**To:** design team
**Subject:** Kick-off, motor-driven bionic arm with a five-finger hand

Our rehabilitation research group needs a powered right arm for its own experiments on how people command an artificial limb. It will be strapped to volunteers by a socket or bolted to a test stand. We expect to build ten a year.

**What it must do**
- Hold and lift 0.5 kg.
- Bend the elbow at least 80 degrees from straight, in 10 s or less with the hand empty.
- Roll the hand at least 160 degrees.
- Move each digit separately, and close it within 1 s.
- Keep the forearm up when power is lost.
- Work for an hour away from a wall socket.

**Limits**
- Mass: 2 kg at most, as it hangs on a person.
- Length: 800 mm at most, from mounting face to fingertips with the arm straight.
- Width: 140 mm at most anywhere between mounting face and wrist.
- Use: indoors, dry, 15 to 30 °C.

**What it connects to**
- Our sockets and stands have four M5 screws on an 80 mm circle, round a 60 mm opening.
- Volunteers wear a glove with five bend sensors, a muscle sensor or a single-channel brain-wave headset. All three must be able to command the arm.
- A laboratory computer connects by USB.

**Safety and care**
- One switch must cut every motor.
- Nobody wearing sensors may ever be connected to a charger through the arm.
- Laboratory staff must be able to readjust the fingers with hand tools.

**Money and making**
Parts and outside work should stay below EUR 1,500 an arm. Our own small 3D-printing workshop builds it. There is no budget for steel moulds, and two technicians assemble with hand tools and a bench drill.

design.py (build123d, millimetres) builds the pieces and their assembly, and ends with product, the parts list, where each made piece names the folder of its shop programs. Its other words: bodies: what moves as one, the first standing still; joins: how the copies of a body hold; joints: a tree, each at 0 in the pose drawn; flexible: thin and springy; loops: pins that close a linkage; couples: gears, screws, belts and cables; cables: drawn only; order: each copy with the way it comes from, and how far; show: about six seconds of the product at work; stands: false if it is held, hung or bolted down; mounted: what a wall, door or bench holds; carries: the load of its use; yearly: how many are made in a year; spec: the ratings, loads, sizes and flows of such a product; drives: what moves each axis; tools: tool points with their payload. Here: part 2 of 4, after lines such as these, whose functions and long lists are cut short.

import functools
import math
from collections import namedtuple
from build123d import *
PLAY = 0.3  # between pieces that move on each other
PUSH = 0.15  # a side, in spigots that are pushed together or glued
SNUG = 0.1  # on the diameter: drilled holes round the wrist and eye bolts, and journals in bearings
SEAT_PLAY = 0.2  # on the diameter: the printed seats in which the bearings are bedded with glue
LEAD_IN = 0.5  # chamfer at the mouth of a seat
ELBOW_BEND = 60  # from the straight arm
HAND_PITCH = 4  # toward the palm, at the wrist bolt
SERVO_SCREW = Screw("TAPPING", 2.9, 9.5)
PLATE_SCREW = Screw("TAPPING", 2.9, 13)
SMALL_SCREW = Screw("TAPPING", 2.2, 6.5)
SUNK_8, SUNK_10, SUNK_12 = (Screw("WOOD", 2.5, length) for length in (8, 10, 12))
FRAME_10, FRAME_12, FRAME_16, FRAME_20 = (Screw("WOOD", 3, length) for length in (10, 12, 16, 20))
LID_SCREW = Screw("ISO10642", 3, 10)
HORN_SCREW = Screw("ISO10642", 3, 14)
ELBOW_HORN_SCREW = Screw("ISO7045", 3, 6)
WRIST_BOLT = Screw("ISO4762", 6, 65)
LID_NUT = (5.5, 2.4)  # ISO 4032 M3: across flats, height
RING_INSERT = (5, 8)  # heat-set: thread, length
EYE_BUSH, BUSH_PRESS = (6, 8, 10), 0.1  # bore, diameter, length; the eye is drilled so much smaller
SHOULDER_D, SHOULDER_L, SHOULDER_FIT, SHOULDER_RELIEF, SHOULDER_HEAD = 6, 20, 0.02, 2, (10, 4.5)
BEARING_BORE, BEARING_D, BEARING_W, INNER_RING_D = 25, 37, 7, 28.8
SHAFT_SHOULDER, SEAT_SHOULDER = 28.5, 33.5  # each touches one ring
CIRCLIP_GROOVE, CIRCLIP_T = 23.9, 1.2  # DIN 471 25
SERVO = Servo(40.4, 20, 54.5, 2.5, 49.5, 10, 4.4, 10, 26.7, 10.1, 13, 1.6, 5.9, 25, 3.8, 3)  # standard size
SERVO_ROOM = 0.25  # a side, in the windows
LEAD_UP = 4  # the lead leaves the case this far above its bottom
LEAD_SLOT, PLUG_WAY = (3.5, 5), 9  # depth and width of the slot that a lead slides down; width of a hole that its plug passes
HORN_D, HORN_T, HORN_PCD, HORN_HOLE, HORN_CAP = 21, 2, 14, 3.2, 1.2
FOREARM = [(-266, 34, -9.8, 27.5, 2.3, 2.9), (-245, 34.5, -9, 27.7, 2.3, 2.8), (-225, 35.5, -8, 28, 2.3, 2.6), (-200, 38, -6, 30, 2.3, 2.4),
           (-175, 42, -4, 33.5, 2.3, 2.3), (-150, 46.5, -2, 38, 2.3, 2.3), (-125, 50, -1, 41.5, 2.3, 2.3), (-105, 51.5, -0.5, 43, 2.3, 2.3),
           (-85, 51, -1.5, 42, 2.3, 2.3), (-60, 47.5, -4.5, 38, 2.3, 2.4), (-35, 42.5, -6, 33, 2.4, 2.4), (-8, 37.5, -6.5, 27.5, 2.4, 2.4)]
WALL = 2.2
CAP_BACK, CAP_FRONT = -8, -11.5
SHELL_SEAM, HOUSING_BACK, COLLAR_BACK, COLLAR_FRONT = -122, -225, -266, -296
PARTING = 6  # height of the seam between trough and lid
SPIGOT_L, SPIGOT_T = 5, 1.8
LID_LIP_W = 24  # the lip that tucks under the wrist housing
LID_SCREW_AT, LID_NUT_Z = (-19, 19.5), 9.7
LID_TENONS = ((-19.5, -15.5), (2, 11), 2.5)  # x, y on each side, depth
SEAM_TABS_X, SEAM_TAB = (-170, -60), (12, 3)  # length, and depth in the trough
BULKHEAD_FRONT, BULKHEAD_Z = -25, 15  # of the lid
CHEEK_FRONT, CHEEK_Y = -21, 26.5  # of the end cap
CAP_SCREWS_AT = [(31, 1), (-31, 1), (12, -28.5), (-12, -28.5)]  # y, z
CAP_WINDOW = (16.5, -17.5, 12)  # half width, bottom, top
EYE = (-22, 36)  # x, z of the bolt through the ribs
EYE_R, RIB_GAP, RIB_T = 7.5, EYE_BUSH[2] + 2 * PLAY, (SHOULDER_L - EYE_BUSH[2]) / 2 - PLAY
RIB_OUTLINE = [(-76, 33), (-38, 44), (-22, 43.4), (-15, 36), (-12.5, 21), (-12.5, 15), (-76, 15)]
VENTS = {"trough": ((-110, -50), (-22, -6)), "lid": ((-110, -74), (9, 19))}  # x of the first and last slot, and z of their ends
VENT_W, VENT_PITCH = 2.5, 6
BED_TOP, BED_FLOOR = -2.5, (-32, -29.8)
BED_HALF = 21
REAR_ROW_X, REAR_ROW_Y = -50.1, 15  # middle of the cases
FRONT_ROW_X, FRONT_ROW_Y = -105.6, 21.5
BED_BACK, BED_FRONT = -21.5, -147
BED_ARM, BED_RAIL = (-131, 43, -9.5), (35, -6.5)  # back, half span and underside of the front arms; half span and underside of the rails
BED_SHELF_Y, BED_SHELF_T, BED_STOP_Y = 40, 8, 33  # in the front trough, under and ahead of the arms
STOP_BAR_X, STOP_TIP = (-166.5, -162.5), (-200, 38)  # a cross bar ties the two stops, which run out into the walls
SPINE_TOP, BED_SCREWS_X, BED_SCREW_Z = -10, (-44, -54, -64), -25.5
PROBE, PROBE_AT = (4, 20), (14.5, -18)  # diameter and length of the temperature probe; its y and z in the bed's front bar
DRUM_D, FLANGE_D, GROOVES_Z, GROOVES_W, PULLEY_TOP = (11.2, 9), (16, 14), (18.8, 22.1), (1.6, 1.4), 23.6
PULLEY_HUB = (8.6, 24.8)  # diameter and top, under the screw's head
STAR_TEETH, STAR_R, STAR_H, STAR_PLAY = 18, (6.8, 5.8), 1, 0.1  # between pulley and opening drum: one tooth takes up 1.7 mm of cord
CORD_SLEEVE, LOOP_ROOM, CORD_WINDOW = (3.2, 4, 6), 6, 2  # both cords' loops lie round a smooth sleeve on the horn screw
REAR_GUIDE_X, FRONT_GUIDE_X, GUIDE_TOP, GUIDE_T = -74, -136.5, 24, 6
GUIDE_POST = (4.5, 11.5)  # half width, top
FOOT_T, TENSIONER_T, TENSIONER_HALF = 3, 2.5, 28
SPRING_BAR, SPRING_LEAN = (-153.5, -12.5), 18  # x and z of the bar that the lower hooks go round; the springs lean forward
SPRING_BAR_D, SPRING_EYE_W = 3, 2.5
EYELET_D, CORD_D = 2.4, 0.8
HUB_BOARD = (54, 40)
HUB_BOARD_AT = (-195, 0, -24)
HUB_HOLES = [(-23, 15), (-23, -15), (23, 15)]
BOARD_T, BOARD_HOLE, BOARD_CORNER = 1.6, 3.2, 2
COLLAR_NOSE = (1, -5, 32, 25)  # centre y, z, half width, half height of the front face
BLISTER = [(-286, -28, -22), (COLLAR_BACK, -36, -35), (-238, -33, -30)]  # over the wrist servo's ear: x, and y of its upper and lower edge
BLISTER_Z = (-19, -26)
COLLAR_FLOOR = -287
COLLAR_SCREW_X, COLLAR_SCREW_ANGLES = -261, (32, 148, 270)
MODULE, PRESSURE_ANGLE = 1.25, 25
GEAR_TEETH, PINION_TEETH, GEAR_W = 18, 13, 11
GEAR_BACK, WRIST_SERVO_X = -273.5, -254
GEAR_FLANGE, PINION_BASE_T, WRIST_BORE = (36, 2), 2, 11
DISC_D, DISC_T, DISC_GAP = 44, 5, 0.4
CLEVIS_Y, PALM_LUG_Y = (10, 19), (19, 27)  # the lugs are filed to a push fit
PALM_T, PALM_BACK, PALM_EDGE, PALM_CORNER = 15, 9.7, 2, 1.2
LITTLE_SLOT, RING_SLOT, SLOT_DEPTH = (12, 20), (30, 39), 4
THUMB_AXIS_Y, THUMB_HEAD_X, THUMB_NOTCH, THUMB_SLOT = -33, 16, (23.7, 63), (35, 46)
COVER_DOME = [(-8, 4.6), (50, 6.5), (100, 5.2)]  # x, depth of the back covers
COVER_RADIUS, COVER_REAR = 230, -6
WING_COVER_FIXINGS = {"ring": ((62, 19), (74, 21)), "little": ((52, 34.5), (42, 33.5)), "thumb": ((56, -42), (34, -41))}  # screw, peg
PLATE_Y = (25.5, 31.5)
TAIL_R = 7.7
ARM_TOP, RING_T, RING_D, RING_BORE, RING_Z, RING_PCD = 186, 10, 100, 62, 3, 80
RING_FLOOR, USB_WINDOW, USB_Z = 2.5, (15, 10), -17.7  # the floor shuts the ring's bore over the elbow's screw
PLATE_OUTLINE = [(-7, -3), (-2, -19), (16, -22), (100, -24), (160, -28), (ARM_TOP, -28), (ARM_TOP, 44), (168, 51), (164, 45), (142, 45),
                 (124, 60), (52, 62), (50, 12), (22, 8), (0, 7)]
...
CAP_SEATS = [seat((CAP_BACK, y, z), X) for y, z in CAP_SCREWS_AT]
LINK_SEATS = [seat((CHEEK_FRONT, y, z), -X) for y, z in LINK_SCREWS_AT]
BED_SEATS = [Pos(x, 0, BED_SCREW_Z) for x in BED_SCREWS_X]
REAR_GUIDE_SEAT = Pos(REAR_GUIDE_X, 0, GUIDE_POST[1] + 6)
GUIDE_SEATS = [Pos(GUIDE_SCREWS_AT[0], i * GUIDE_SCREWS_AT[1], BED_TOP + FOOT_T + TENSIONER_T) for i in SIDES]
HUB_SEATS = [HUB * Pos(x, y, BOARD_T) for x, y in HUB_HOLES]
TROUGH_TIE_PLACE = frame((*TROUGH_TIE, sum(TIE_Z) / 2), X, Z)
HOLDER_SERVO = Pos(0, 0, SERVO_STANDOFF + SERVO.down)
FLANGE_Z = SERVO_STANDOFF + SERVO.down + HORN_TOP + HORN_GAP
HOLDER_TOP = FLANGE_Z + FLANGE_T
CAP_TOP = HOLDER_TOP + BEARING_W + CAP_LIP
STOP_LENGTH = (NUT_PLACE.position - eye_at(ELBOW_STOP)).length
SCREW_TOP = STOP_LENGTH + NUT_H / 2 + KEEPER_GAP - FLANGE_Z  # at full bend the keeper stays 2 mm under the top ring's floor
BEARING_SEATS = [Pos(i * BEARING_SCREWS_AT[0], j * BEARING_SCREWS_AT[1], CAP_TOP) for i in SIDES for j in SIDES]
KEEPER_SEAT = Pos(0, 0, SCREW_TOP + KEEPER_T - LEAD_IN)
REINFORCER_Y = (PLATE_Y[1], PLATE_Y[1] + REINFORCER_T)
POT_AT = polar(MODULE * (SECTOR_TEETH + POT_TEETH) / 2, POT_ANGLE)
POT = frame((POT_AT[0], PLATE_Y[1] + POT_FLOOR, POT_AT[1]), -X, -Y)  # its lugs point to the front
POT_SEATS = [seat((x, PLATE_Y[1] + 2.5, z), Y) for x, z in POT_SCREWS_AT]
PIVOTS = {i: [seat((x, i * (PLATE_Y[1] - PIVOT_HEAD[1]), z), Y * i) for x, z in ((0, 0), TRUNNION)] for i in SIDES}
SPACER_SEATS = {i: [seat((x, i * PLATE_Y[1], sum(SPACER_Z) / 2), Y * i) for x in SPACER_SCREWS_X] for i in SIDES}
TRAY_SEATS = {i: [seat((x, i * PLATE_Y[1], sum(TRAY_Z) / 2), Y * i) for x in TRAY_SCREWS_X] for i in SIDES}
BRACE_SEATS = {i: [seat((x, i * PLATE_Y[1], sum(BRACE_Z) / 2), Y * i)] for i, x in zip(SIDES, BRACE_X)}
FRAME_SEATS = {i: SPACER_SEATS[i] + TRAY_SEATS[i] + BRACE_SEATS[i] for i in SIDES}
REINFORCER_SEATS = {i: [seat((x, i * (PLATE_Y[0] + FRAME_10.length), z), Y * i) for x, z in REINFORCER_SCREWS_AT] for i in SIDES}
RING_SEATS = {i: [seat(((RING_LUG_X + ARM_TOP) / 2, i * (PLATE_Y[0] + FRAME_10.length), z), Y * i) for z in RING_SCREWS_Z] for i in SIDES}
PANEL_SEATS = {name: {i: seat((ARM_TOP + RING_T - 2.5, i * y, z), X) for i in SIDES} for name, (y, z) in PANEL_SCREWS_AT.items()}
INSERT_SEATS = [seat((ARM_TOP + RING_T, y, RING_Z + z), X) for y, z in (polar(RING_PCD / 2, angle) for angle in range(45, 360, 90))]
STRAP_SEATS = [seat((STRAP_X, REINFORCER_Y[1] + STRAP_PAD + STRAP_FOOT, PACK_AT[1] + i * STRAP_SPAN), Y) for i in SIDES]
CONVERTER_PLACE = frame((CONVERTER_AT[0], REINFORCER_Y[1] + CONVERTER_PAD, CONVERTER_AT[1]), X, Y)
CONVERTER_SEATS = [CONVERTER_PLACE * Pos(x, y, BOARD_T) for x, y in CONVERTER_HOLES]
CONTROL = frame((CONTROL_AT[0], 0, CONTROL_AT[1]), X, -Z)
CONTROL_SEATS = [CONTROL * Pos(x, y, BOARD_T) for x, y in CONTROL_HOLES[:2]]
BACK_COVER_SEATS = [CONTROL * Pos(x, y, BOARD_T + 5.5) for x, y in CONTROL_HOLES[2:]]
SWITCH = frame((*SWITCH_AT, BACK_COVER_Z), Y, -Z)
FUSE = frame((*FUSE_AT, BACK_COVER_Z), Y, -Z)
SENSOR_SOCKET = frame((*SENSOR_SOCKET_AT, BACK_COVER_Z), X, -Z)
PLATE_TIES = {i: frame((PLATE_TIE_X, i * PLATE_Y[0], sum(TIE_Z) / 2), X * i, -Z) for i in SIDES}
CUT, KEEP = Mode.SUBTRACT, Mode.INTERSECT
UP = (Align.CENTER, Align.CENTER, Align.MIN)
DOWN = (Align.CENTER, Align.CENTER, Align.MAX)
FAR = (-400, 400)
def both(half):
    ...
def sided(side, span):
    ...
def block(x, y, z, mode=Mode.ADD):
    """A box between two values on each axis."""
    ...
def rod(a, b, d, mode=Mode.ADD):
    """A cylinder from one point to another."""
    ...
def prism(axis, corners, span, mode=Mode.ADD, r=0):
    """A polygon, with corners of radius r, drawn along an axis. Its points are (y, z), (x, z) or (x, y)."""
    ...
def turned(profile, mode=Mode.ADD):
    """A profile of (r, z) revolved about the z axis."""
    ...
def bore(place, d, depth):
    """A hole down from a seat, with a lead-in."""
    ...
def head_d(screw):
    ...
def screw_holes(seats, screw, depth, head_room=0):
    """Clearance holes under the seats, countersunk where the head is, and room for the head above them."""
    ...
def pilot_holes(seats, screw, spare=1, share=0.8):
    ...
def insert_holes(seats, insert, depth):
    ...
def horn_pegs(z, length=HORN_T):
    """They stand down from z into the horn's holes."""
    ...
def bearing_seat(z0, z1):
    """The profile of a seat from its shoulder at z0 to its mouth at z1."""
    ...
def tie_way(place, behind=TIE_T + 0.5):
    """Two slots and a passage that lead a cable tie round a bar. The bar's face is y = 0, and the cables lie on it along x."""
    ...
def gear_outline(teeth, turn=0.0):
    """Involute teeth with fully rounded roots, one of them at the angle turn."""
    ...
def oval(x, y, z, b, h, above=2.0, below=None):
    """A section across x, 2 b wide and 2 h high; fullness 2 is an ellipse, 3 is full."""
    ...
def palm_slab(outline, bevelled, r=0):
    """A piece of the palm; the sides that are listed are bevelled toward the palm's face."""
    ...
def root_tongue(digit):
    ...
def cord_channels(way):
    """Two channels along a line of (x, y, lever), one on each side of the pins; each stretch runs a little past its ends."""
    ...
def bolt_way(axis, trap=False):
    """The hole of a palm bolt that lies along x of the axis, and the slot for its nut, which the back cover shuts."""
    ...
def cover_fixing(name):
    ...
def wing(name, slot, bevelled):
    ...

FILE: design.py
def make_little_wing():
    return wing("little", LITTLE_SLOT, {1: PALM_EDGE, 2: PALM_EDGE})


def make_thumb_base():
    with BuildPart() as base:
        palm_slab(OUTLINES["thumb"], {4: 4, 5: 4}, PALM_CORNER)
        with BuildSketch(Plane.YZ):  # round on the palm side, square on the back as a stop
            with Locations((THUMB_AXIS_Y, 0)):
                Rectangle(PALM_T, PALM_T, align=(Align.MIN, Align.MIN))
                Circle(HINGE_R + 0.1, mode=CUT)
        extrude(amount=THUMB_NOTCH[1], mode=CUT)
        block(THUMB_SLOT, (THUMB_AXIS_Y - SLOT_DEPTH, 0), FAR, CUT)
        root_tongue("thumb")
        bolt_way(THUMB_AXIS)
        cord_channels(WING_WAYS["thumb"])
        cover_fixing("thumb")
    return base.part


@functools.cache
def hand_dome():
    """The back of the hand."""
    half, sections = 52, []
    fall = COVER_RADIUS - math.sqrt(COVER_RADIUS ** 2 - half ** 2)
    for x, depth in COVER_DOME:
        z = -PALM_T / 2 - depth
        a, b = Vector(x, -half - 2, z + fall), Vector(x, half - 2, z + fall)
        up = Vector(0, 0, PALM_T)
        sections.append(Wire([Edge.make_three_point_arc(a, (x, -2, z), b), Edge.make_line(b, b + up), Edge.make_line(b + up, a + up),
                              Edge.make_line(a + up, a)]))
    return Solid.make_loft(sections)


def back_cover(name, outline):
    with BuildPart() as cover:
        prism("Z", outline, (-PALM_T, -PALM_T / 2), r=PALM_CORNER * (name != "palm"))
        if name == "thumb":
            with Locations(Pos(46, -39, -PALM_T / 2 - 5 + COVER_RADIUS / 2) * Rot(90, 0, 0)):
                Sphere(COVER_RADIUS / 2, mode=KEEP)
        else:
            add(hand_dome(), mode=KEEP)
        screw_holes(COVER_SEATS[name], SUNK_10, PALM_T, head_room=5)
        if name in WING_COVER_FIXINGS:
            with Locations((*WING_COVER_FIXINGS[name][1], -PALM_T / 2)):
                Cylinder(1.5 + PUSH, 1.5, align=DOWN, mode=CUT)
    return cover.part


def make_palm_cover():
    return back_cover("palm", [(COVER_REAR, 22), (COVER_REAR + 4, PALM_LUG_Y[1]), *PALM_OUTLINE[3:-2], (COVER_REAR + 4, -PALM_LUG_Y[1]),
                               (COVER_REAR, -22)])


def make_ring_wing_cover():
    return back_cover("ring", OUTLINES["ring"])


def make_little_wing_cover():
    return back_cover("little", OUTLINES["little"])


def make_thumb_cover():
    return back_cover("thumb", OUTLINES["thumb"])


# ================================================================ Wrist

def make_wrist_clevis():
    """Its lugs end flat against the palm, and the wrist bolt clamps them between the palm's lugs and a sleeve: the hand stays at one pitch."""
    half, back, pitch = PALM_T / 2 - 0.5, DISC_FACE - DISC_T, Rot(0, -HAND_PITCH, 0)
    pitched = lambda x, z: (spot(pitch, x, 0, z).X, spot(pitch, x, 0, z).Z)
    with BuildPart() as clevis:
        rod((back, 0, 0), (DISC_FACE, 0, 0), DISC_D)
        fillet(clevis.edges().filter_by(GeomType.CIRCLE).sort_by(Axis.X)[-1], 2.5)
        with BuildSketch(*[Plane.XZ.offset(side * sum(CLEVIS_Y) / 2) for side in SIDES]):
            with BuildLine():
                Polyline((DISC_FACE, 15), (back + 1, 15), (back + 1, -half - 0.9), pitched(PALM_BACK, -half), pitched(PALM_BACK, half - 2),
                         pitched(PALM_BACK - 2, half), pitched(1, half))
                ThreePointArc(pitched(1, half), (-5, 9.5), (DISC_FACE, 15))  # the lugs blend into the disc
            make_face()
        extrude(amount=(CLEVIS_Y[1] - CLEVIS_Y[0]) / 2, both=True)
        for side in SIDES:
            bore(seat((0, side * CLEVIS_Y[1], 0), Y * side), WRIST_BOLT.d + SNUG, CLEVIS_Y[1] - CLEVIS_Y[0])
            with Locations(pitch * Pos(PALM_BACK, side * CLEVIS_Y[1]) * Rot(0, 0, 45)):
                Box(2 * LEAD_IN, 2 * LEAD_IN, PALM_T, mode=CUT)
        rod((back, 0, 0), (PALM_BACK + 1, 0, 0), DISC_D, KEEP)
        with BuildSketch(Plane.YZ.offset(back)):  # only the hub touches the bearing
            Circle(BEARING_D / 2 + 0.6)
            Circle(SHAFT_SHOULDER / 2, mode=CUT)
        extrude(amount=0.6, mode=CUT)
        with Locations(seat((DISC_FACE, 0, 0), X)):
            CounterSinkHole(WRIST_BORE / 2, WRIST_BORE / 2 + 0.6, DISC_T, 90)
        screw_holes(CLEVIS_SEATS, SUNK_12, DISC_T)
    return clevis.part


def make_wrist_gear():
    """The hollow journal passes the ten cords; the clevis clamps the bearing's inner ring against its shoulder."""
    r, journal, shoulder = WRIST_BORE / 2, (BEARING_BORE - SNUG) / 2, JOURNAL_END - BEARING_W
    flange, flange_top = GEAR_FLANGE[0] / 2, GEAR_W + GEAR_FLANGE[1]  # behind the collar's floor, it keeps hand and bearing in
    with BuildPart() as gear:
        extrude(gear_outline(GEAR_TEETH, MESH_ANGLE), amount=GEAR_W)
        turned([(0, GEAR_W), (flange, GEAR_W), (flange, flange_top), (SHAFT_SHOULDER / 2, flange_top), (SHAFT_SHOULDER / 2, shoulder),
                (journal, shoulder), (journal, JOURNAL_END - LEAD_IN), (journal - LEAD_IN, JOURNAL_END), (0, JOURNAL_END)])
        turned([(0, 0), (r + 1.5, 0), (r, 1.5), (r, JOURNAL_END), (0, JOURNAL_END)], CUT)
        pilot_holes([Pos(x, y, JOURNAL_END + DISC_T) for x, y in CLEVIS_SCREWS], SUNK_12)
    return gear.part


def make_wrist_pinion():
    """It is pegged on the servo's horn, and held by the horn's screw."""
    low = HORN_TOP + PINION_BASE_T
    with BuildPart() as pinion:
        rod((0, 0, HORN_TOP), (0, 0, low), HORN_D)
        extrude(Pos(0, 0, low) * gear_outline(PINION_TEETH, MESH_ANGLE), amount=GEAR_W)
        horn_pegs(HORN_TOP)
        screw_holes([HORN_SEAT], HORN_SCREW, HORN_SCREW.length, head_room=GEAR_W)
    return pinion.part


def ring_at(x, inset=0.0):
    _, b, z, h, above, below = row_at(FOREARM, x)
    return oval(x, 0, z, b - inset, h - inset, above, below)


def skin(x0, x1, inset=0.0):
    """The forearm's body between two stations; with an inset, the room in it."""
    return Solid.make_loft([ring_at(x, inset) for x in steps(x0, x1, 11)])


def collar_body(x0, x1, inset=0.0):
    y, z, b, h = COLLAR_NOSE
    back = (COLLAR_BACK, 0, FOREARM[0][2], FOREARM[0][1], FOREARM[0][3], *FOREARM[0][4:])
    rows = [(COLLAR_FRONT, y, z, b, h, 2.2, 2.2), back]
    sections = [row_at(rows, x) for x in (x0, x1)]
    return Solid.make_loft([oval(x, y, z, b - inset, h - inset, *n) for x, y, z, b, h, *n in sections])


def blister(rows):
    """A wedge low on the inner side, that runs out into the skin both ways from the collar's seam."""
    high, low = BLISTER_Z
    return Solid.make_loft([Wire.make_polygon([(x, upper + 9, high + 4), (x, upper, high), (x, lower, low), (x, lower + 12, low - 4)])
                            for x, upper, lower in rows], ruled=True)


def make_collar():
    with BuildPart() as room:
        add(collar_body(COLLAR_FLOOR, COLLAR_BACK + 1, WALL))
        for place in COLLAR_SEATS:
            with Locations(frame(place.position, X, heading(place, 0, 0, 1)) * Pos(0, 0, 5)):
                Box(60, 9, WALL + 9, align=DOWN, mode=CUT)
    with BuildPart() as tabs:  # three tabs reach into the wrist housing
        for place in COLLAR_SEATS:
            with Locations(frame(place.position, X, heading(place, 0, 0, 1))):
                Box(2 * (COLLAR_SCREW_X - COLLAR_BACK), 9, SUNK_8.length + 0.2, align=DOWN)
        add(Solid.extrude(Face(ring_at(COLLAR_BACK, WALL + 2 * PUSH)).moved(Pos(-1, 0, 0)), X * (COLLAR_SCREW_X - COLLAR_BACK + 5)), mode=KEEP)
    with BuildPart() as way:  # the bearing goes in from the front; the shoulder behind it takes the pull of the cords
        turned([(0, -BEARING_W), (SEAT_SHOULDER / 2, -BEARING_W), *bearing_seat(0, BEARING_W - DISC_GAP)])
    with BuildPart() as collar:
        add(collar_body(COLLAR_FRONT, COLLAR_BACK))
        chamfer(collar.faces().sort_by(Axis.X)[0].edges(), 1)
        add(blister(BLISTER[:2]))
        add(room.part, mode=CUT)
        add(tabs.part)
        with Locations(WRIST_BEARING):
            add(way.part, mode=CUT)
        pilot_holes(COLLAR_SEATS, SUNK_8)
    return collar.part


def make_wrist_housing():
    half = SERVO.length / 2 + SERVO_ROOM
    with BuildPart() as posts:  # under the servo's ears
        for side in SIDES:
            prism("Z", [(WRIST_SERVO_X, side * half), (WRIST_SERVO_X + 8, side * half), (WRIST_SERVO_X + 20, side * (half + 15)),
                        (WRIST_SERVO_X, side * (half + 15))],
                  (PINION_Z - SERVO.width / 2, PINION_Z + SERVO.width / 2))
        add(skin(COLLAR_BACK, HOUSING_BACK, WALL / 2), mode=KEEP)
        block(FAR, (0, half + 4), (PINION_Z - 2.2, PINION_Z + 2.2), CUT)  # for the lead
    with BuildPart() as housing:
        add(skin(COLLAR_BACK, HOUSING_BACK))
        add(blister(BLISTER[1:]))
        add(skin(COLLAR_BACK - 1, HOUSING_BACK + 1, WALL), mode=CUT)
        add(posts.part)
        ears, width = SERVO.ears / 2 + SERVO_ROOM, SERVO.width / 2 + SERVO_ROOM
        prism("X", [(y, PINION_Z + z) for y, z in ((-ears, -width), (ears, -width), (ears, width), (-ears, width))], (COLLAR_BACK, WRIST_SERVO_X),
              CUT, r=1.8)
        pilot_holes([WRIST_SERVO * hole for hole in ear_holes(SERVO)], SERVO_SCREW)
        screw_holes(COLLAR_SEATS, SUNK_8, WALL + 0.5, head_room=2)
    return housing.part


# ================================================================ Forearm shell

def spigot(x, gap=PUSH, length=SPIGOT_L):
    """A lap that stands out forward of the station x, inside the next section; its root runs out into the wall."""
    loft_of = lambda *rings: Solid.make_loft([ring_at(*r) for r in rings], ruled=True)
    with BuildPart() as lap:
        add(loft_of((x, WALL / 2), (x + 5, WALL / 2)))
        add(loft_of((x - length, WALL + gap + 0.1), (x, WALL + gap)))
        add(loft_of((x - length - 1, WALL + gap + SPIGOT_T), (x + 1, WALL + gap + SPIGOT_T), (x + 5.5, WALL - 0.7)), mode=CUT)
    return lap.part


def shell(x0, x1, side, inside=None):
    """A section of the trough (side -1) or of the lid (side 1), with what stands inside on its wall."""
    with BuildPart(mode=Mode.PRIVATE) as room:
        add(skin(x0 - 1, x1 + 1, WALL))
        if inside:
            add(inside, mode=CUT)
    add(skin(x0, x1))
    block(FAR, FAR, (PARTING, side * FAR[1]), KEEP)
    add(room.part, mode=CUT)


def lap(x, side, half=FAR[1], **sizes):
    with BuildPart() as part:
        add(spigot(x, **sizes))
        block(FAR, both(half), (PARTING + side * 0.5, side * FAR[1]), KEEP)
    return part.part


def seam_tabs(x):
    """Two tabs on the lid key it sideways in the trough."""
    length, depth = SEAM_TAB
    edge = [(u, skin_side(u, PARTING, WALL)) for u in (x - length / 2, x + length / 2)]
    for side in SIDES:
        for outer, low in ((-PLAY, PARTING - depth), (PLAY, PARTING)):
            prism("Z", [(u, side * (y + outer)) for u, y in edge] + [(u, side * (y - PLAY - SPIGOT_T)) for u, y in edge[::-1]], (low, PARTING + 4))


def vents(name):
    (first, last), (low, high) = VENTS[name]
    with BuildSketch(Plane.XZ.offset(-CHEEK_Y)) as slots:
        with Locations(*[(x, (low + high) / 2) for x in steps(first, last, VENT_PITCH)]):
            SlotOverall(high - low, VENT_W, rotation=90)
    extrude(slots.sketch, amount=FAR[1], dir=Y, mode=CUT)


def make_front_trough():
    x, y, top = HUB_BOARD_AT
    (back, _, low), (tip_x, tip_y) = BED_ARM, STOP_TIP
    with BuildPart() as inside:
        for u, v in HUB_HOLES + [(HUB_HOLES[2][0], -17.5)]:  # posts carry the distribution board
            prism("Y", [(x + u - 3.5, top), (x + u + 3, top), (x + u + 19, top - 16), (x + u - 3.5, top - 16)], (y + v - 3, y + v + 3))
        for side in SIDES:  # the servo bed's arms rest on shelves, and lean on stops with the pull of the cords
            block((BED_FRONT - 4, back), sided(side, (BED_SHELF_Y, 60)), (low - BED_SHELF_T, low))
            prism("Z", [(BED_FRONT, side * BED_STOP_Y), (tip_x, side * tip_y), (BED_FRONT, side * 52)], (low, BED_TOP))
        block(STOP_BAR_X, both(BED_SHELF_Y), (low, BED_TOP))  # it keeps the walls from spreading
    with BuildPart() as trough:
        shell(HOUSING_BACK, SHELL_SEAM, -1, inside.part)
        add(lap(HOUSING_BACK, -1))
        pilot_holes(HUB_SEATS, SERVO_SCREW, 0.6)
    return trough.part


def make_rear_trough():
    with BuildPart() as inside:  # keels under the servo bed, bosses for the end cap and a saddle for the cable tie
        for y, width in ((0, 8), (-BED_HALF + 4, 3), (BED_HALF - 4, 3)):
            block((SHELL_SEAM + 10, CAP_FRONT), (y - width / 2, y + width / 2), (-60, BED_FLOOR[0]))
        for y, z in CAP_SCREWS_AT:
            block((BED_BACK + PLAY, CAP_FRONT), (y - 3.5, y + 3.5) if z < -10 else (math.copysign(abs(y) - 3.5, y), 2 * y),
                  (-60 if z < -10 else z - 3.5, z + 3.5))
        block((TROUGH_TIE[0] - 5, TROUGH_TIE[0] + 5), (-60, TROUGH_TIE[1]), TIE_Z)
        tie_way(TROUGH_TIE_PLACE)
    with BuildPart() as trough:
        shell(SHELL_SEAM, CAP_FRONT, -1, inside.part)
        add(lap(SHELL_SEAM, -1))
        vents("trough")
        pilot_holes(CAP_SEATS, FRAME_12, 2)
        pilot_holes(BED_SEATS, PLATE_SCREW, 0.6)
    return trough.part


def make_front_lid():
    with BuildPart() as lid:
        shell(HOUSING_BACK + PLAY, SHELL_SEAM, 1)
        add(lap(HOUSING_BACK + PLAY, 1, LID_LIP_W / 2, gap=0.2, length=4))
        seam_tabs(SEAM_TABS_X[0])
    return lid.part


def make_rear_lid():
    back, (tenon_x, tenon_y, tenon_depth) = CAP_FRONT - PLAY, LID_TENONS
    with BuildPart() as ribs:
        for side in SIDES:
            span = sided(side, (RIB_GAP / 2, RIB_GAP / 2 + RIB_T))
            prism("Y", RIB_OUTLINE, span)
            rod((EYE[0], span[0], EYE[1]), (EYE[0], span[1], EYE[1]), 2 * EYE_R)
            bore(seat((EYE[0], span[1], EYE[1]), Y * side), SHOULDER_D + SNUG, RIB_T)
        add(skin(SHELL_SEAM, CAP_BACK, WALL / 2), mode=CUT)
    with BuildPart() as bulkhead:  # leads the elbow drive's force from the ribs to two screws and two tenons
        block((BULKHEAD_FRONT, back - 0.5), FAR, (BULKHEAD_Z, FAR[1]))
        add(skin(-40, CAP_BACK, WALL / 3), mode=KEEP)
        for side in SIDES:
            block(tenon_x, sided(side, tenon_y), (BULKHEAD_Z - tenon_depth, BULKHEAD_Z))
        chamfer(bulkhead.edges().group_by(Axis.Z)[0], LEAD_IN)
    with BuildPart() as lid:
        shell(SHELL_SEAM, back, 1)
        add(lap(SHELL_SEAM, 1))
        add(ribs.part)
        add(bulkhead.part)
        seam_tabs(SEAM_TABS_X[1])
        vents("lid")
        screw_holes(LID_SEATS, LID_SCREW, LID_SCREW.length, head_room=5)
    return lid.part

def make_end_cap():
    (half, low, high), (notch_y, notch_top), (flats, height) = CAP_WINDOW, LOOM_NOTCH, LID_NUT
    (tenon_back, tenon_front), (tenon_in, tenon_out), _ = LID_TENONS
    nose, ledge_y, ledge_z = LID_SCREW_AT[0] - 4.5, LID_SCREW_AT[1] - 5.5, LID_NUT_Z - 2
    with BuildPart() as cheeks:  # they lead the elbow drive's force from the lid's two screws to the link's four
        for side in SIDES:
            prism("Y", [(CAP_FRONT, -30), (CHEEK_FRONT, -14), (CHEEK_FRONT, BULKHEAD_Z), (CAP_FRONT, BULKHEAD_Z)], sided(side, (half, CHEEK_Y)))
            prism("Y", [(CAP_FRONT, ledge_z), (nose, ledge_z), (nose, BULKHEAD_Z), (CAP_FRONT, BULKHEAD_Z)], sided(side, (ledge_y, CHEEK_Y)))
        block((nose, CAP_FRONT), both(half), (high, BULKHEAD_Z))
        for side in SIDES:
            block((tenon_back - PUSH, tenon_front + PUSH), sided(side, (tenon_in - PLAY, tenon_out + PLAY)), (high, BULKHEAD_Z), CUT)
        block(FAR, (-FAR[1], notch_y[1]), (-FAR[1], notch_top), CUT)
        add(skin(-30, CAP_BACK, WALL + PLAY), mode=KEEP)
    with BuildPart() as cap:
        add(skin(CAP_FRONT, CAP_BACK))
        chamfer(cap.faces().sort_by(Axis.X)[0].edges(), 0.4)
        add(cheeks.part)
        window = [(half, low), (half, ledge_z), (ledge_y, ledge_z), (ledge_y, high)]  # the servo holder's tail dips in here
        prism("X", window + [(-y, z) for y, z in window[::-1]], (CAP_FRONT, CAP_BACK), CUT, r=1)
        prism("X", [(y, z) for y, z in zip(notch_y + notch_y[::-1], (-60, -60, notch_top, notch_top))], (CAP_FRONT, CAP_BACK), CUT, r=1)
        screw_holes(CAP_SEATS, FRAME_12, CAP_BACK - CAP_FRONT)
        screw_holes(LINK_SEATS, FRAME_20, CAP_BACK - CHEEK_FRONT, head_room=3)
        screw_holes(LID_SEATS, LID_SCREW, LID_SCREW.length + PLAY)
        with BuildSketch(*[Plane(place * Pos(0, 0, height)) for place in LID_NUT_SEATS]):  # the lid's nuts slide in from the front
            RegularPolygon(flats / 2 + PUSH, 6, major_radius=False, rotation=30)
            Rectangle(flats + 2 * PUSH, flats, align=(Align.CENTER, Align.MIN))
        extrude(amount=-height - PLAY, mode=CUT)
    return cap.part


def make_elbow_link():
    """Two lugs on a yoke; the outer one carries the sector that turns the potentiometer."""
    half, low, _ = CAP_WINDOW
    mesh, pitch = ELBOW_BEND + POT_ANGLE, 360 / SECTOR_TEETH
    first, last = (mesh + (k + way / 2) * pitch for k, way in zip(SECTOR_SPAN, SIDES))
    with BuildPart() as sector:
        extrude(Plane.XZ.offset(-LUG_Y[1]) * gear_outline(SECTOR_TEETH, mesh), amount=LUG_Y[1] - LUG_Y[0])
        prism("Y", [(0, 0), *[polar(40, angle) for angle in steps(first, last, 60)]], FAR, KEEP)
    with BuildPart() as link:
        prism("X", [(-LUG_Y[1], 11), (-LUG_Y[1], -25), (LUG_Y[1], -25), (LUG_Y[1], 11), (half, 11), (half, low), (-half, low), (-half, 11)],
              (CAP_BACK, LINK_BASE))
        for side in SIDES:
            prism("Y", [(CAP_BACK, -10.5), (0, -10.5), (LUG_R, -3.5), (LUG_R, 3.5), (0, 11), (CAP_BACK, 11)], sided(side, LUG_Y))
        add(sector.part)
        for side in SIDES:
            bore(seat((0, side * LUG_Y[1], 0), Y * side), PIVOT_D, LUG_Y[1] - LUG_Y[0])
            rod((0, side * half, 0), (0, side * LUG_Y[0], 0), 13, CUT)  # for the E-clip
        block((CAP_BACK, LINK_BASE), (-LUG_Y[1], LOOM_NOTCH[0][1]), (-25, LOOM_NOTCH[1]), CUT)
        x, z = polar(MODULE * SECTOR_TEETH / 2 - 3, mesh)
        rod((x, LUG_Y[0], z), (x, LUG_Y[0] + 0.5, z), 1.5, CUT)  # timing mark
        pilot_holes(LINK_SEATS, FRAME_20, 0.6)
    return link.part


# ================================================================ Finger drives

def make_servo_bed():
    """The servos hang by their ears between three cross bars. The front bar's arms take the cords' pull, and screws in the spine hold the rear down."""
    half, (arm_back, arm_half, arm_low), (rail_half, rail_low) = SERVO.length / 2 + SERVO_ROOM, BED_ARM, BED_RAIL
    flank, (slot_depth, slot_width) = SERVO.width / 2 + SERVO_ROOM, LEAD_SLOT
    bars = [((BED_BACK, REAR_ROW_X + half), 8, 24), ((REAR_ROW_X - half, FRONT_ROW_X + half), 14, 30), ((FRONT_ROW_X - half, BED_FRONT), 14, 30)]
    with BuildPart() as bed:
        block((BED_FRONT, REAR_ROW_X - half), both(rail_half), (rail_low, BED_TOP))
        block((FRONT_ROW_X - half, FRONT_ROW_X + half), both(FRONT_ROW_Y + flank), FAR, CUT)
        block((BED_FRONT, arm_back), both(arm_half), (arm_low, BED_TOP))
        chamfer(bed.edges().filter_by(Axis.Y).group_by(Axis.Z)[0].sort_by(Axis.X)[0], LEAD_IN)
        block((BED_FRONT, REAR_ROW_X), both(BED_HALF), BED_FLOOR)
        prism("Z", [(REAR_ROW_X, -BED_HALF), (REAR_ROW_X + half, -BED_HALF + 3), (BED_BACK, -8), (BED_BACK, 8), (REAR_ROW_X + half, BED_HALF - 3),
                    (REAR_ROW_X, BED_HALF)], BED_FLOOR)
        for span, stem, top in bars:
            right = [(stem, BED_FLOOR[1]), (stem, BED_TOP - 6 - top + stem), (top, BED_TOP - 6), (top, BED_TOP)]
            prism("X", right + [(-y, z) for y, z in right[::-1]], span)
        block((REAR_ROW_X - half, REAR_ROW_X + half), both(REAR_ROW_Y - flank), (BED_FLOOR[1], SPINE_TOP))
        with Locations(*[place * Pos(SERVO.axis + SERVO_ROOM, 0) for place in SERVOS.values()]):  # each lead slides down a slot
            Box(2 * slot_depth, slot_width, BED_TOP - BED_FLOOR[1], align=DOWN, mode=CUT)
        way = PLUG_WAY / 2  # for the middle servo's plug
        prism("X", [(-way, BED_FLOOR[1]), (way, BED_FLOOR[1]), (way, -22), (0, way - 22), (-way, -22)], bars[2][0], CUT)
        bore(seat((BED_FRONT, *PROBE_AT), -X), PROBE[0] + SEAT_PLAY, FRONT_ROW_X - half - BED_FRONT)
        block((REAR_GUIDE_X - GUIDE_T / 2, REAR_GUIDE_X + GUIDE_T / 2), both(GUIDE_POST[0]), (BED_TOP, GUIDE_POST[1]))
        pilot_holes([place * hole for place in SERVOS.values() for hole in ear_holes(SERVO)], SERVO_SCREW)
        pilot_holes([REAR_GUIDE_SEAT, *GUIDE_SEATS], PLATE_SCREW)
        screw_holes(BED_SEATS, PLATE_SCREW, BED_SCREW_Z - BED_FLOOR[0], head_room=SPINE_TOP - BED_SCREW_Z)
    return bed.part


def eyelets(x, thick, places):
    """Holes for cords, flared at both mouths."""
    with Locations(*[seat((x + side * thick / 2, y, z), X * side) for y, z in places for side in SIDES]):
        CounterSinkHole(EYELET_D / 2, EYELET_D / 2 + 0.7, thick / 2, 90)


def make_rear_guide():
    span, (post, top) = (REAR_GUIDE_X - GUIDE_T / 2, REAR_GUIDE_X + GUIDE_T / 2), GUIDE_POST
    with BuildPart() as guide:
        prism("X", [(-18, top + 1), (-9, top - 3), (9, top - 3), (18, top + 1), (18, GUIDE_TOP), (-18, GUIDE_TOP)], span, r=2)
        block(span, both(post + PUSH), (BED_TOP, top), CUT)
        eyelets(REAR_GUIDE_X, GUIDE_T, sum(REAR_EYELETS.values(), []))
        screw_holes([REAR_GUIDE_SEAT], PLATE_SCREW, 7)
        block(span, both(3.2), (REAR_GUIDE_SEAT.position.Z, GUIDE_TOP), CUT)
    return guide.part


def make_front_guide():
    span = (FRONT_GUIDE_X - GUIDE_T / 2, FRONT_GUIDE_X + GUIDE_T / 2)
    with BuildPart() as guide:
        prism("X", [(-30, BED_TOP), (30, BED_TOP), (30, GUIDE_TOP), (-30, GUIDE_TOP)], span, r=2)
        block((BED_FRONT, span[0]), both(TENSIONER_HALF), (BED_TOP, BED_TOP + FOOT_T))
        eyelets(FRONT_GUIDE_X, GUIDE_T, sum(FRONT_EYELETS.values(), []))
        screw_holes(GUIDE_SEATS, PLATE_SCREW, 6)
    return guide.part


def make_tensioner_plate():
    """Five springs hook into the eyes of its ledge. Each draws an opening cord down through its upper hook, and takes up 3 mm of slack."""
    low, back, front = BED_TOP + FOOT_T, FRONT_GUIDE_X - GUIDE_T / 2 - PUSH, BED_FRONT - PUSH
    (x, z), r = SPRING_BAR, SPRING_BAR_D / 2
    top, face = low + TENSIONER_T, front - TENSIONER_T
    with BuildPart() as plate:
        prism("Y", [(back, low), (back, top), (face, top), (face, z + r), (x, z + r), (x, z - r), (front, z - r), (front, low)], both(TENSIONER_HALF))
        for place in SPRINGS.values():
            y = place.position.Y
            block((x, face), (y - SPRING_EYE_W / 2, y + SPRING_EYE_W / 2), both(r - z), CUT)
        rod((x, -TENSIONER_HALF, z), (x, TENSIONER_HALF, z), SPRING_BAR_D)
        screw_holes(GUIDE_SEATS, PLATE_SCREW, TENSIONER_T)
    return plate.part


def drum_wall(k):
    """A ring round the cords' loops. It is open at +x, and both its ends are round where the cord comes out."""
    wall, (low, high) = (DRUM_D[k] - LOOP_ROOM) / 2, GROOVES[k]
    middle = (LOOP_ROOM + wall) / 2
    gap = math.degrees(math.asin((CORD_WINDOW + wall) / 2 / middle))
    with BuildSketch(Plane.XY.offset(low)) as ring:
        SlotArc(Edge.make_circle(middle, start_angle=gap, end_angle=360 - gap), wall)
    extrude(ring.sketch, amount=high - low, dir=Z)


def star(grow=0.0):
    return [polar(STAR_R[k % 2] + grow, 180 * k / STAR_TEETH) for k in range(2 * STAR_TEETH)]


def make_pulley():
    """The closing cord's drum, pegged on the servo's horn; the opening drum sits in the star of its crown."""
    (low, high), crown = GROOVES[0], GROOVES[1][0]
    with BuildPart() as pulley:
        rod((0, 0, HORN_TOP), (0, 0, low), HORN_D)
        drum_wall(0)
        rod((0, 0, high), (0, 0, crown), FLANGE_D[0])
        prism("Z", star(2 * STAR_PLAY), (crown - STAR_H, crown), CUT)
        rod((0, 0, high), (0, 0, crown), LOOP_ROOM, CUT)
        rod((0, 0, HORN_TOP), (0, 0, low), CORD_SLEEVE[1] + SEAT_PLAY, CUT)
        horn_pegs(HORN_TOP)
    return pulley.part


def make_opening_drum():
    """With the horn's screw slackened it is lifted out of its star and turned on, which shortens the loop of both cords."""
    (low, high), (hub, top) = GROOVES[1], PULLEY_HUB
    with BuildPart() as drum:
        prism("Z", star(), (low - STAR_H, low))
        rod((0, 0, low - STAR_H), (0, 0, low), LOOP_ROOM, CUT)
        drum_wall(1)
        turned([(0, high), (FLANGE_D[1] / 2, high), (FLANGE_D[1] / 2, PULLEY_TOP), (hub / 2, top), (0, top)])
        screw_holes([HORN_SEAT], HORN_SCREW, HORN_SCREW.length)
    return drum.part


def bare_board(size, holes):
    with BuildPart() as board:
        with BuildSketch():
            RectangleRounded(*size, BOARD_CORNER)
            with Locations(*holes):
                Circle(BOARD_HOLE / 2, mode=CUT)
        extrude(amount=BOARD_T)
    return board.part


def make_distribution_board():
    return bare_board(HUB_BOARD, HUB_HOLES)


def make_controller_board():
    return bare_board(CONTROL_BOARD, CONTROL_HOLES)


# ================================================================ Elbow drive

def make_servo_holder():
    """The elbow's servo stands in it, and its two walls carry the screw's bearing; its bushed eye swings between the forearm's ribs."""
    s, half, (tail, tail_half), (slot_depth, slot_width) = SERVO, RIB_GAP / 2 - PLAY, HOLDER_TAIL, LEAD_SLOT
    ears, room = HOLDER_SERVO.position.Z, both(s.width / 2 + SERVO_ROOM)
    with BuildPart() as holder:
        prism("Y", [*HOLDER_FOOT, (HOLDER_END, HOLDER_TOP), (-HOLDER_END, HOLDER_TOP)], both(HOLDER_HALF))
        for side in SIDES:  # the flanks run in toward the eye
            prism("X", [(side * 9, 8), (side * (HOLDER_HALF + 1), 8), (side * (HOLDER_HALF + 1), 20)], FAR, CUT)
        prism("Y", [(0, SERVO_STANDOFF), (tail + 3, SERVO_STANDOFF), (tail, SERVO_STANDOFF + 6), (tail, ears), (0, ears)], both(tail_half))
        rod((0, -half, 0), (0, half, 0), 2 * HOLDER_EYE_R)
        prism("Y", [(-HOLDER_EYE_R + 0.5, 0), (HOLDER_EYE_R - 1, -3), (17, 14), (-7, 14)], both(half))
        for side in SIDES:
            bore(seat((0, side * half, 0), Y * side), EYE_BUSH[1] - BUSH_PRESS, half)
        block((s.axis - s.length - SERVO_ROOM, s.axis + SERVO_ROOM), room, (SERVO_STANDOFF - PLAY, ears), CUT)
        block(FAR, room, (ears, HOLDER_TOP), CUT)
        rod((0, 0, ears + s.up), (0, 0, HOLDER_TOP), SEAT_SHOULDER, CUT)  # round horn and flange
        # The lead slides down a slot and leaves at the front
        block((0, s.axis + SERVO_ROOM + slot_depth), both(slot_width / 2), (SERVO_STANDOFF, ears), CUT)
        block((0, HOLDER_END), both(PLUG_WAY / 2), (SERVO_STANDOFF, SERVO_STANDOFF + 2 * LEAD_UP), CUT)
        pilot_holes([HOLDER_SERVO * hole for hole in ear_holes(s)], SERVO_SCREW)
        pilot_holes(BEARING_SEATS, FRAME_20)
    return holder.part


def make_bearing_cap():
    """Holds the screw's bearing on the servo holder, so that the elbow's load goes round the servo; its top stops the nut."""
    with BuildPart() as cap:
        with BuildSketch(Plane.XY.offset(HOLDER_TOP)):
            RectangleRounded(2 * HOLDER_END, 2 * BEARING_CAP_HALF, 5)
        extrude(amount=CAP_TOP - HOLDER_TOP)
        for side in SIDES:  # keys between the holder's walls
            block(sided(side, (HOLDER_END - 2.5, HOLDER_END)), both(SERVO.width / 2 + SERVO_ROOM - PUSH), (HOLDER_TOP - 2, HOLDER_TOP))
        turned([(0, CAP_TOP), (SEAT_SHOULDER / 2, CAP_TOP), *bearing_seat(HOLDER_TOP + BEARING_W, HOLDER_TOP)], CUT)
        screw_holes(BEARING_SEATS, FRAME_20, CAP_TOP - HOLDER_TOP)
    return cap.part


def thread_body(z0, z1, grow=0.0):
    """A right-handed trapezoidal thread with flanks of 45 degrees, which print without support. At z = 0 its crest lies on +x."""
    crest, core = SCREW_D / 2 + grow, SCREW_CORE / 2 + grow
    flank = 360 * (crest - core) / SCREW_LEAD
    land = 90 - flank / 2
    with BuildSketch() as section:
        with BuildLine():
            ThreePointArc(polar(crest, -land), polar(crest, 0), polar(crest, land))
            ThreePointArc(polar(core, 180 - land), polar(core, 180), polar(core, 180 + land))
            for way in SIDES:
                Spline(*[polar(crest + (core - crest) * k / 8, way * (land + flank * k / 8)) for k in range(9)])
        make_face()
    half_turn = Solid.extrude_linear_with_rotation(section.sketch.face(), (0, 0, 0), (0, 0, SCREW_LEAD / 2), 180)
    with BuildPart() as thread:
        with Locations(*[Pos(0, 0, k * SCREW_LEAD / 2) * Rot(0, 0, 180 * k)
                         for k in range(math.floor(2 * z0 / SCREW_LEAD), math.ceil(2 * z1 / SCREW_LEAD))]):
            add(half_turn)
    return thread.part


def keeper_key(play=0.0, mode=Mode.ADD):
    """The square that joins the keeper to the screw's tip; one corner is cut off, so that it goes in one way only."""
    half, depth = KEEPER_KEY[0] / 2 + play, KEEPER_KEY[1] + play
    prism("Z", [(-half, -half), (half, -half), (half, half - 3), (half - 3, half), (-half, half)], (SCREW_TOP - depth, SCREW_TOP), mode, r=1.5)


def make_elbow_screw():
    """Flange and circlip hold it in its bearing; its pegs slide in the servo's horn, and take only torque from it."""
    top, r, journal = SCREW_TOP, SCREW_D / 2, (BEARING_BORE - SNUG) / 2
    groove, start = (FLANGE_T + BEARING_W, FLANGE_T + BEARING_W + CIRCLIP_T + 0.1), CAP_TOP - FLANGE_Z - KEEPER_GAP
    with BuildPart() as screw:
        add(thread_body(start - 1, top))
        turned([(0, start - 1), (r + 1, start - 1), (r + 1, top - 3), (r - 2, top), (0, top)], KEEP)
        turned([(0, 0), (SHAFT_SHOULDER / 2, 0), (SHAFT_SHOULDER / 2, FLANGE_T), (journal, FLANGE_T), (journal, groove[0]),
                (CIRCLIP_GROOVE / 2, groove[0]), (CIRCLIP_GROOVE / 2, groove[1]), (journal, groove[1]), (journal, start - LEAD_IN),
                (journal - LEAD_IN, start), (0, start)])
        horn_pegs(0, HORN_GAP + HORN_T)
        Cylinder(head_d(ELBOW_HORN_SCREW) / 2 + 0.7, FLANGE_T, align=UP, mode=CUT)  # over the horn's screw
        keeper_key(PUSH, CUT)
        pilot_holes([KEEPER_SEAT], FRAME_16)
    return screw.part


def make_screw_keeper():
    """Keyed in the screw's tip. Just past the straight arm its finger swings against the nut's dog, and stops the screw without jamming it."""
    length, width = KEEPER_FINGER
    with BuildPart() as keeper:
        with BuildSketch(Plane.XY.offset(SCREW_TOP)) as plan:
            Circle(SCREW_D / 2)
            Rectangle(length, width, rotation=90 - screw_turn(STOP_LENGTH), align=(Align.MIN, Align.MIN))
            Circle(length, mode=KEEP)
            fillet(plan.vertices().sort_by_distance((0, 0, 0))[-2:], 0.8)
        extrude(amount=KEEPER_T)
        keeper_key()
        chamfer(keeper.faces().sort_by(Axis.Z)[0].edges(), LEAD_IN)
        screw_holes([KEEPER_SEAT], FRAME_16, KEEPER_T + KEEPER_KEY[1], head_room=1)
    return keeper.part


def make_elbow_nut():
    """It swings on two pivot pins between the side plates; its thread is countersunk at both ends."""
    half, mouth = PLATE_Y[0] - PLAY, SCREW_D / 2 + THREAD_PLAY + PLAY
    with BuildPart() as nut:
        Cylinder(NUT_W / 2, NUT_H)
        prism("Z", [(-13, -9), (-7, -half), (7, -half), (13, -9), (13, 9), (7, half), (-7, half), (-13, 9)], both(NUT_H / 2))
        block(*NUT_DOG, (NUT_H / 2, NUT_H / 2 + KEEPER_GAP + KEEPER_T))
        add(thread_body(-NUT_H / 2 - 0.5, NUT_H / 2 + 0.5, THREAD_PLAY), mode=CUT)
        for side in SIDES:
            turned([(0, side * NUT_H / 2), (mouth, side * NUT_H / 2), (mouth / 2, side * (NUT_H / 2 - NUT_SINK)), (0, side * (NUT_H / 2 - NUT_SINK))], CUT)
            bore(seat((0, side * half, 0), Y * side), PIVOT_D, NUT_PIVOT_DEPTH)
    return nut.part


def make_potentiometer_holder():
    """A cup with a tab, on the outside of the outer plate."""
    (x, z), y, (cup, height) = POT_AT, PLATE_Y[1], POT_CUP
    (u, low), (_, high) = POT_SCREWS_AT
    with BuildPart() as holder:
        rod((x, y, z), (x, y + height, z), cup)
        prism("Y", [(x, z - 7), (u + 4.5, low - 4.5), (u + 4.5, high + 4.5), (x, z + 7)], (y, y + 2.5), r=2)
        rod((x, y + POT_FLOOR, z), (x, y + height, z), POT_D + 0.8, CUT)
        block((x - 7.5, x + 7.5), (y + POT_FLOOR + 1.2, y + height), (z, z + cup), CUT)  # for the lugs
        rod((x, y, z), (x, y + POT_FLOOR, z), POT_BUSH + PLAY, CUT)
        rod(spot(POT, POT_TAB - 0.6, 0, 0), spot(POT, POT_TAB - 0.6, 0, POT_FLOOR), 3.4, CUT)
        screw_holes(POT_SEATS, SUNK_8, 2.5)
    return holder.part


def make_potentiometer_gear():
    """Keyed by the shaft's flat and glued."""
    low, high = (PLATE_Y[1] + POT_FLOOR - y for y in (LUG_Y[1] - 0.2, LUG_Y[0] + 0.2))
    with BuildPart() as gear:
        extrude(Pos(0, 0, low) * gear_outline(POT_TEETH, POT_ANGLE + 180 / POT_TEETH), amount=high - low)
        with BuildSketch():
            Circle(POT_SHAFT / 2 + PUSH / 2)
            with Locations((0, POT_FLAT - POT_SHAFT / 2 + PUSH / 2)):
                Rectangle(POT_SHAFT, POT_SHAFT, align=(Align.CENTER, Align.MIN), mode=CUT)
        extrude(amount=POT_LENGTH, mode=CUT)
        with Locations((*polar(4.7, POT_ANGLE), high)):
            Cylinder(0.75, 0.5, align=DOWN, mode=CUT)  # timing mark
    return gear.part


# ================================================================ Upper arm frame

def side_plate(side):
    span = sided(side, PLATE_Y)
    with BuildPart() as plate:
        prism("Y", PLATE_OUTLINE, span, r=1.5)
        rod((0, span[0], 0), (0, span[1], 0), 2 * TAIL_R)
        for window in PLATE_WINDOWS:
            prism("Y", window, span, CUT, r=3)
        with Locations(*PIVOTS[side]):
            Cylinder(PIVOT_D / 2, PLATE_Y[1], align=DOWN, mode=CUT)
            Cylinder(PIVOT_HEAD[0] / 2 + 0.2, PIVOT_HEAD[1], align=UP, mode=CUT)
        screw_holes(FRAME_SEATS[side], FRAME_16, PLATE_Y[1] - PLATE_Y[0])
        pilot_holes(REINFORCER_SEATS[side] + RING_SEATS[side], FRAME_10)
        tie_way(PLATE_TIES[side], PLATE_Y[1] - PLATE_Y[0] - TIE_BAR)
        block((PLATE_TIE_X - TIE_W / 2 - 0.5, PLATE_TIE_X + TIE_W / 2 + 0.5), span, (-FAR[1], TIE_Z[0]), CUT)  # the rear slot runs out at the edge
        if side > 0:  # for the potentiometer's nut and the battery's wires
            rod((POT_AT[0], span[0], POT_AT[1]), (POT_AT[0], span[1], POT_AT[1]), 13, CUT)
            pilot_holes(POT_SEATS, SUNK_8)
            wire_notch(span)
    return plate.part


def wire_notch(span, x1=WIRE_NOTCH[1]):
    x0, _, z = WIRE_NOTCH
    prism("Y", [(x0, z), (x1, z), (x1, -60), (x0, -60)], span, CUT, r=3)


def make_inner_side_plate():
    return side_plate(-1)


def make_outer_side_plate():
    return side_plate(1)


def reinforcer(side, top):
    """It stiffens a side plate and keeps the nut's pivot in; the panels' tongues slide under its lower end."""
    span, y = sided(side, REINFORCER_Y), REINFORCER_Y[0]
    prism("Y", [(REINFORCER_LOW, -12), (110, -19), (top, -22), (top, 26), (140, 45), (104, 54), (80, 61), (REINFORCER_LOW, 62)], span, r=2)
    for low, high in FEET_Z.values():
        block((REINFORCER_LOW, REINFORCER_LOW + PANEL_SLIDE + 1), sided(side, (y, y + TONGUE_T + PLAY)), (low - PLAY, high + PLAY), CUT)
    screw_holes(REINFORCER_SEATS[side], FRAME_10, REINFORCER_T, head_room=1)


def make_inner_reinforcer():
    with BuildPart() as part:
        reinforcer(-1, 160)
        prism("Y", [(70, 30), (70, 47), (110, 40), (110, 24)], FAR, CUT, r=3)
    return part.part


def make_outer_reinforcer():
    """It also carries the battery pack and its socket, and the converter on pads over a vent."""
    (x, z), (length, width, _), (mouth, level) = PACK_AT, PACK, PACK_PLUG_AT
    with BuildPart() as part:
        reinforcer(1, RING_LUG_X - 1)
        block((x - length / 2 - PLAY, x + length / 2 + PLAY), (PLATE_Y[1] + PACK_FLOOR, FAR[1]), (z - width / 2 - PLAY, z + width / 2 + PLAY), CUT)
        bed, half = REINFORCER_Y[1] - PACK_PLUG_SUNK, PACK_PLUG[0] / 2 + PUSH
        along = (mouth - PACK_PLUG_L - PACK_PLUG_NOSE - 2, mouth + PACK_SOCKET_L)
        block(along, (bed, FAR[1]), (level - half, level + half), CUT)  # the socket's bed, with room to pull the plug
        block(along, (bed, bed + PACK_PLUG[1] + 1), (level + half, z - width / 2 - PLAY))  # a wall between plug and cells
        wire_notch(FAR, ARM_TOP)
        with Locations(CONVERTER_PLACE):
            Cylinder(CONVERTER_VENT / 2, 4 * REINFORCER_T, mode=CUT)
        with Locations(*[place * Pos(0, 0, -BOARD_T) for place in CONVERTER_SEATS]):
            Cylinder(2.8, CONVERTER_PAD, align=DOWN)
        with Locations(*[place * Pos(0, 0, -STRAP_FOOT) for place in STRAP_SEATS]):
            Cylinder(3.8, STRAP_PAD, align=DOWN)
        pilot_holes(CONVERTER_SEATS, SMALL_SCREW, 2, share=0.87)  # wider, as the pads are thin
        pilot_holes(STRAP_SEATS, SERVO_SCREW)
    return part.part


def make_battery_strap():
    (_, z), (_, width, height) = PACK_AT, PACK
    low, top = REINFORCER_Y[1] + STRAP_PAD, PLATE_Y[1] + PACK_FLOOR + height
    with BuildPart() as strap:
        with BuildSketch(Plane.YZ.offset(STRAP_X - STRAP_W / 2)):
            with Locations((top - height / 2, z)):
                SlotOverall(width + 2 * STRAP_T, height + 2 * STRAP_T, rotation=90)
            with Locations((low, z)):
                Rectangle(top - height / 2 - low, width + 2 * STRAP_T, align=(Align.MIN, Align.CENTER))
                Rectangle(STRAP_FOOT, 2 * STRAP_SPAN + 8, align=(Align.MIN, Align.CENTER))
                Rectangle(top - height / 2 - low, width, align=(Align.MIN, Align.CENTER), mode=CUT)
                Rectangle(height, 3 * width, align=(Align.MAX, Align.CENTER), mode=CUT)
            with Locations((top - height / 2, z)):
                SlotOverall(width, height, rotation=90, mode=CUT)
        extrude(amount=STRAP_W)
        screw_holes(STRAP_SEATS, SERVO_SCREW, STRAP_FOOT)
    return strap.part


def make_front_spacer():
    """Holds the side plates apart, and takes the front panel's tongue."""
    z = sum(SPACER_Z) / 2
    with BuildPart() as spacer:
        block(SPACER_X, both(PLATE_Y[0]), SPACER_Z)
        chamfer(spacer.edges().filter_by(Axis.Y), 1)
        block((SPACER_X[0], SPACER_X[0] + PANEL_SLIDE + 1), both(7 + PLAY), (z - TONGUE_T / 2 - PUSH, z + TONGUE_T / 2 + PUSH), CUT)
        pilot_holes(SPACER_SEATS[-1] + SPACER_SEATS[1], FRAME_16)
    return spacer.part

def make_elbow_brace():
    """The bar between the side plates above the elbow; its outer end is cranked round the potentiometer's gear."""
    (inner, outer), y, clear = BRACE_X, PLATE_Y[0], LUG_Y[0] - 0.6
    with BuildPart() as brace:
        prism("Z", [(inner - BRACE_HALF, -y), (inner + BRACE_HALF, -y), (inner + BRACE_HALF, 6), (outer + BRACE_HALF, 12), (outer + BRACE_HALF, y),
                    (outer - BRACE_HALF, y), (outer - BRACE_HALF, clear), (inner - BRACE_HALF, clear)], BRACE_Z, r=1)
        pilot_holes(BRACE_SEATS[-1] + BRACE_SEATS[1], FRAME_16)
    return brace.part


def make_board_tray():
    """The rear cross piece, with four posts for the controller."""
    with BuildPart() as tray:
        block(TRAY_X, both(PLATE_Y[0]), TRAY_Z)
        prism("Z", [(TRAY_X[0] + 12, -13), (TRAY_X[1] - 6, -13), (TRAY_X[1] - 6, 13), (TRAY_X[0] + 12, 13)], TRAY_Z, CUT, r=4)
        with Locations(*[CONTROL * Pos(x, y) for x, y in CONTROL_HOLES]):
            Cylinder(3.2, TRAY_Z[0] - CONTROL_AT[1], align=DOWN)
        pilot_holes(CONTROL_SEATS, SERVO_SCREW)
        pilot_holes(BACK_COVER_SEATS, FRAME_16)
        pilot_holes(TRAY_SEATS[-1] + TRAY_SEATS[1], FRAME_16)
    return tray.part


def make_back_cover():
    """It shields the controller, and carries the switch, the fuse and the socket for the sensors or the charger."""
    x0, x1, z = TRAY_X[0], TRAY_X[1] - PLAY, BACK_COVER_Z
    board = CONTROL_AT[1] - BOARD_T
    with BuildPart() as cover:
        prism("Z", [(x0, -BACK_COVER_HALF), (x1, -BACK_COVER_HALF), (x1, BACK_COVER_HALF), (x0, BACK_COVER_HALF)], (z, z + 8), r=3)
        block((x0 + BACK_COVER_T, x1 - BACK_COVER_T), both(BACK_COVER_HALF - BACK_COVER_T), (z + BACK_COVER_T, 0), CUT)
        for place in BACK_COVER_SEATS:
            at = place.position
            rod((at.X, at.Y, z), (at.X, at.Y, board - 3), 9)
            rod((at.X, at.Y, z), (at.X, at.Y, board), 7.6)
        screw_holes(BACK_COVER_SEATS, FRAME_16, 5.5, head_room=40)
        with Locations(SWITCH):
            Box(*SWITCH_CUT, BACK_COVER_T, align=DOWN, mode=CUT)
        with Locations(FUSE):
            Box(*FUSE_CUT, BACK_COVER_T, align=DOWN, mode=CUT)
        with Locations(SENSOR_SOCKET):
            Cylinder(SENSOR_SOCKET_D / 2 + 0.1, BACK_COVER_T, align=DOWN, mode=CUT)
    return cover.part


def make_top_ring():
    """Four M5 inserts take a socket or a test stand. Its face is flat and shut, but for a window over the processor's USB socket."""
    with BuildPart() as ring:
        with BuildSketch(Plane.YZ.offset(ARM_TOP)):
            with Locations((0, RING_Z)):
                Circle(RING_D / 2)
                Circle(RING_BORE / 2, mode=CUT)
        extrude(amount=RING_T)
        chamfer(ring.faces().sort_by(Axis.X)[-1].outer_wire().edges(), 4)
        fillet(ring.edges().filter_by(GeomType.CIRCLE).group_by(Axis.X)[1], 7)
        rod((ARM_TOP, 0, TRUNNION[1]), (ARM_TOP + RING_T - RING_FLOOR, 0, TRUNNION[1]), 2 * KEEPER_FINGER[0] + 3, CUT)  # for the keeper
        with BuildSketch(Plane.YZ.offset(ARM_TOP + RING_T)):
            with Locations((0, RING_Z)):
                Circle(RING_BORE / 2)
            with Locations((0, USB_Z)):
                RectangleRounded(*USB_WINDOW, 2, mode=CUT)
        extrude(amount=-RING_FLOOR)
        for side in SIDES:
            y = PLATE_Y[1] + PUSH
            block((RING_LUG_X, ARM_TOP), sided(side, (y, y + RING_LUG_T)), RING_LUG_Z)
            screw_holes(RING_SEATS[side], FRAME_10, RING_LUG_T, head_room=1)
        screw_holes([place for pair in PANEL_SEATS.values() for place in pair.values()], FRAME_16, RING_T, head_room=4)
        insert_holes(INSERT_SEATS, RING_INSERT, RING_T)
    return ring.part
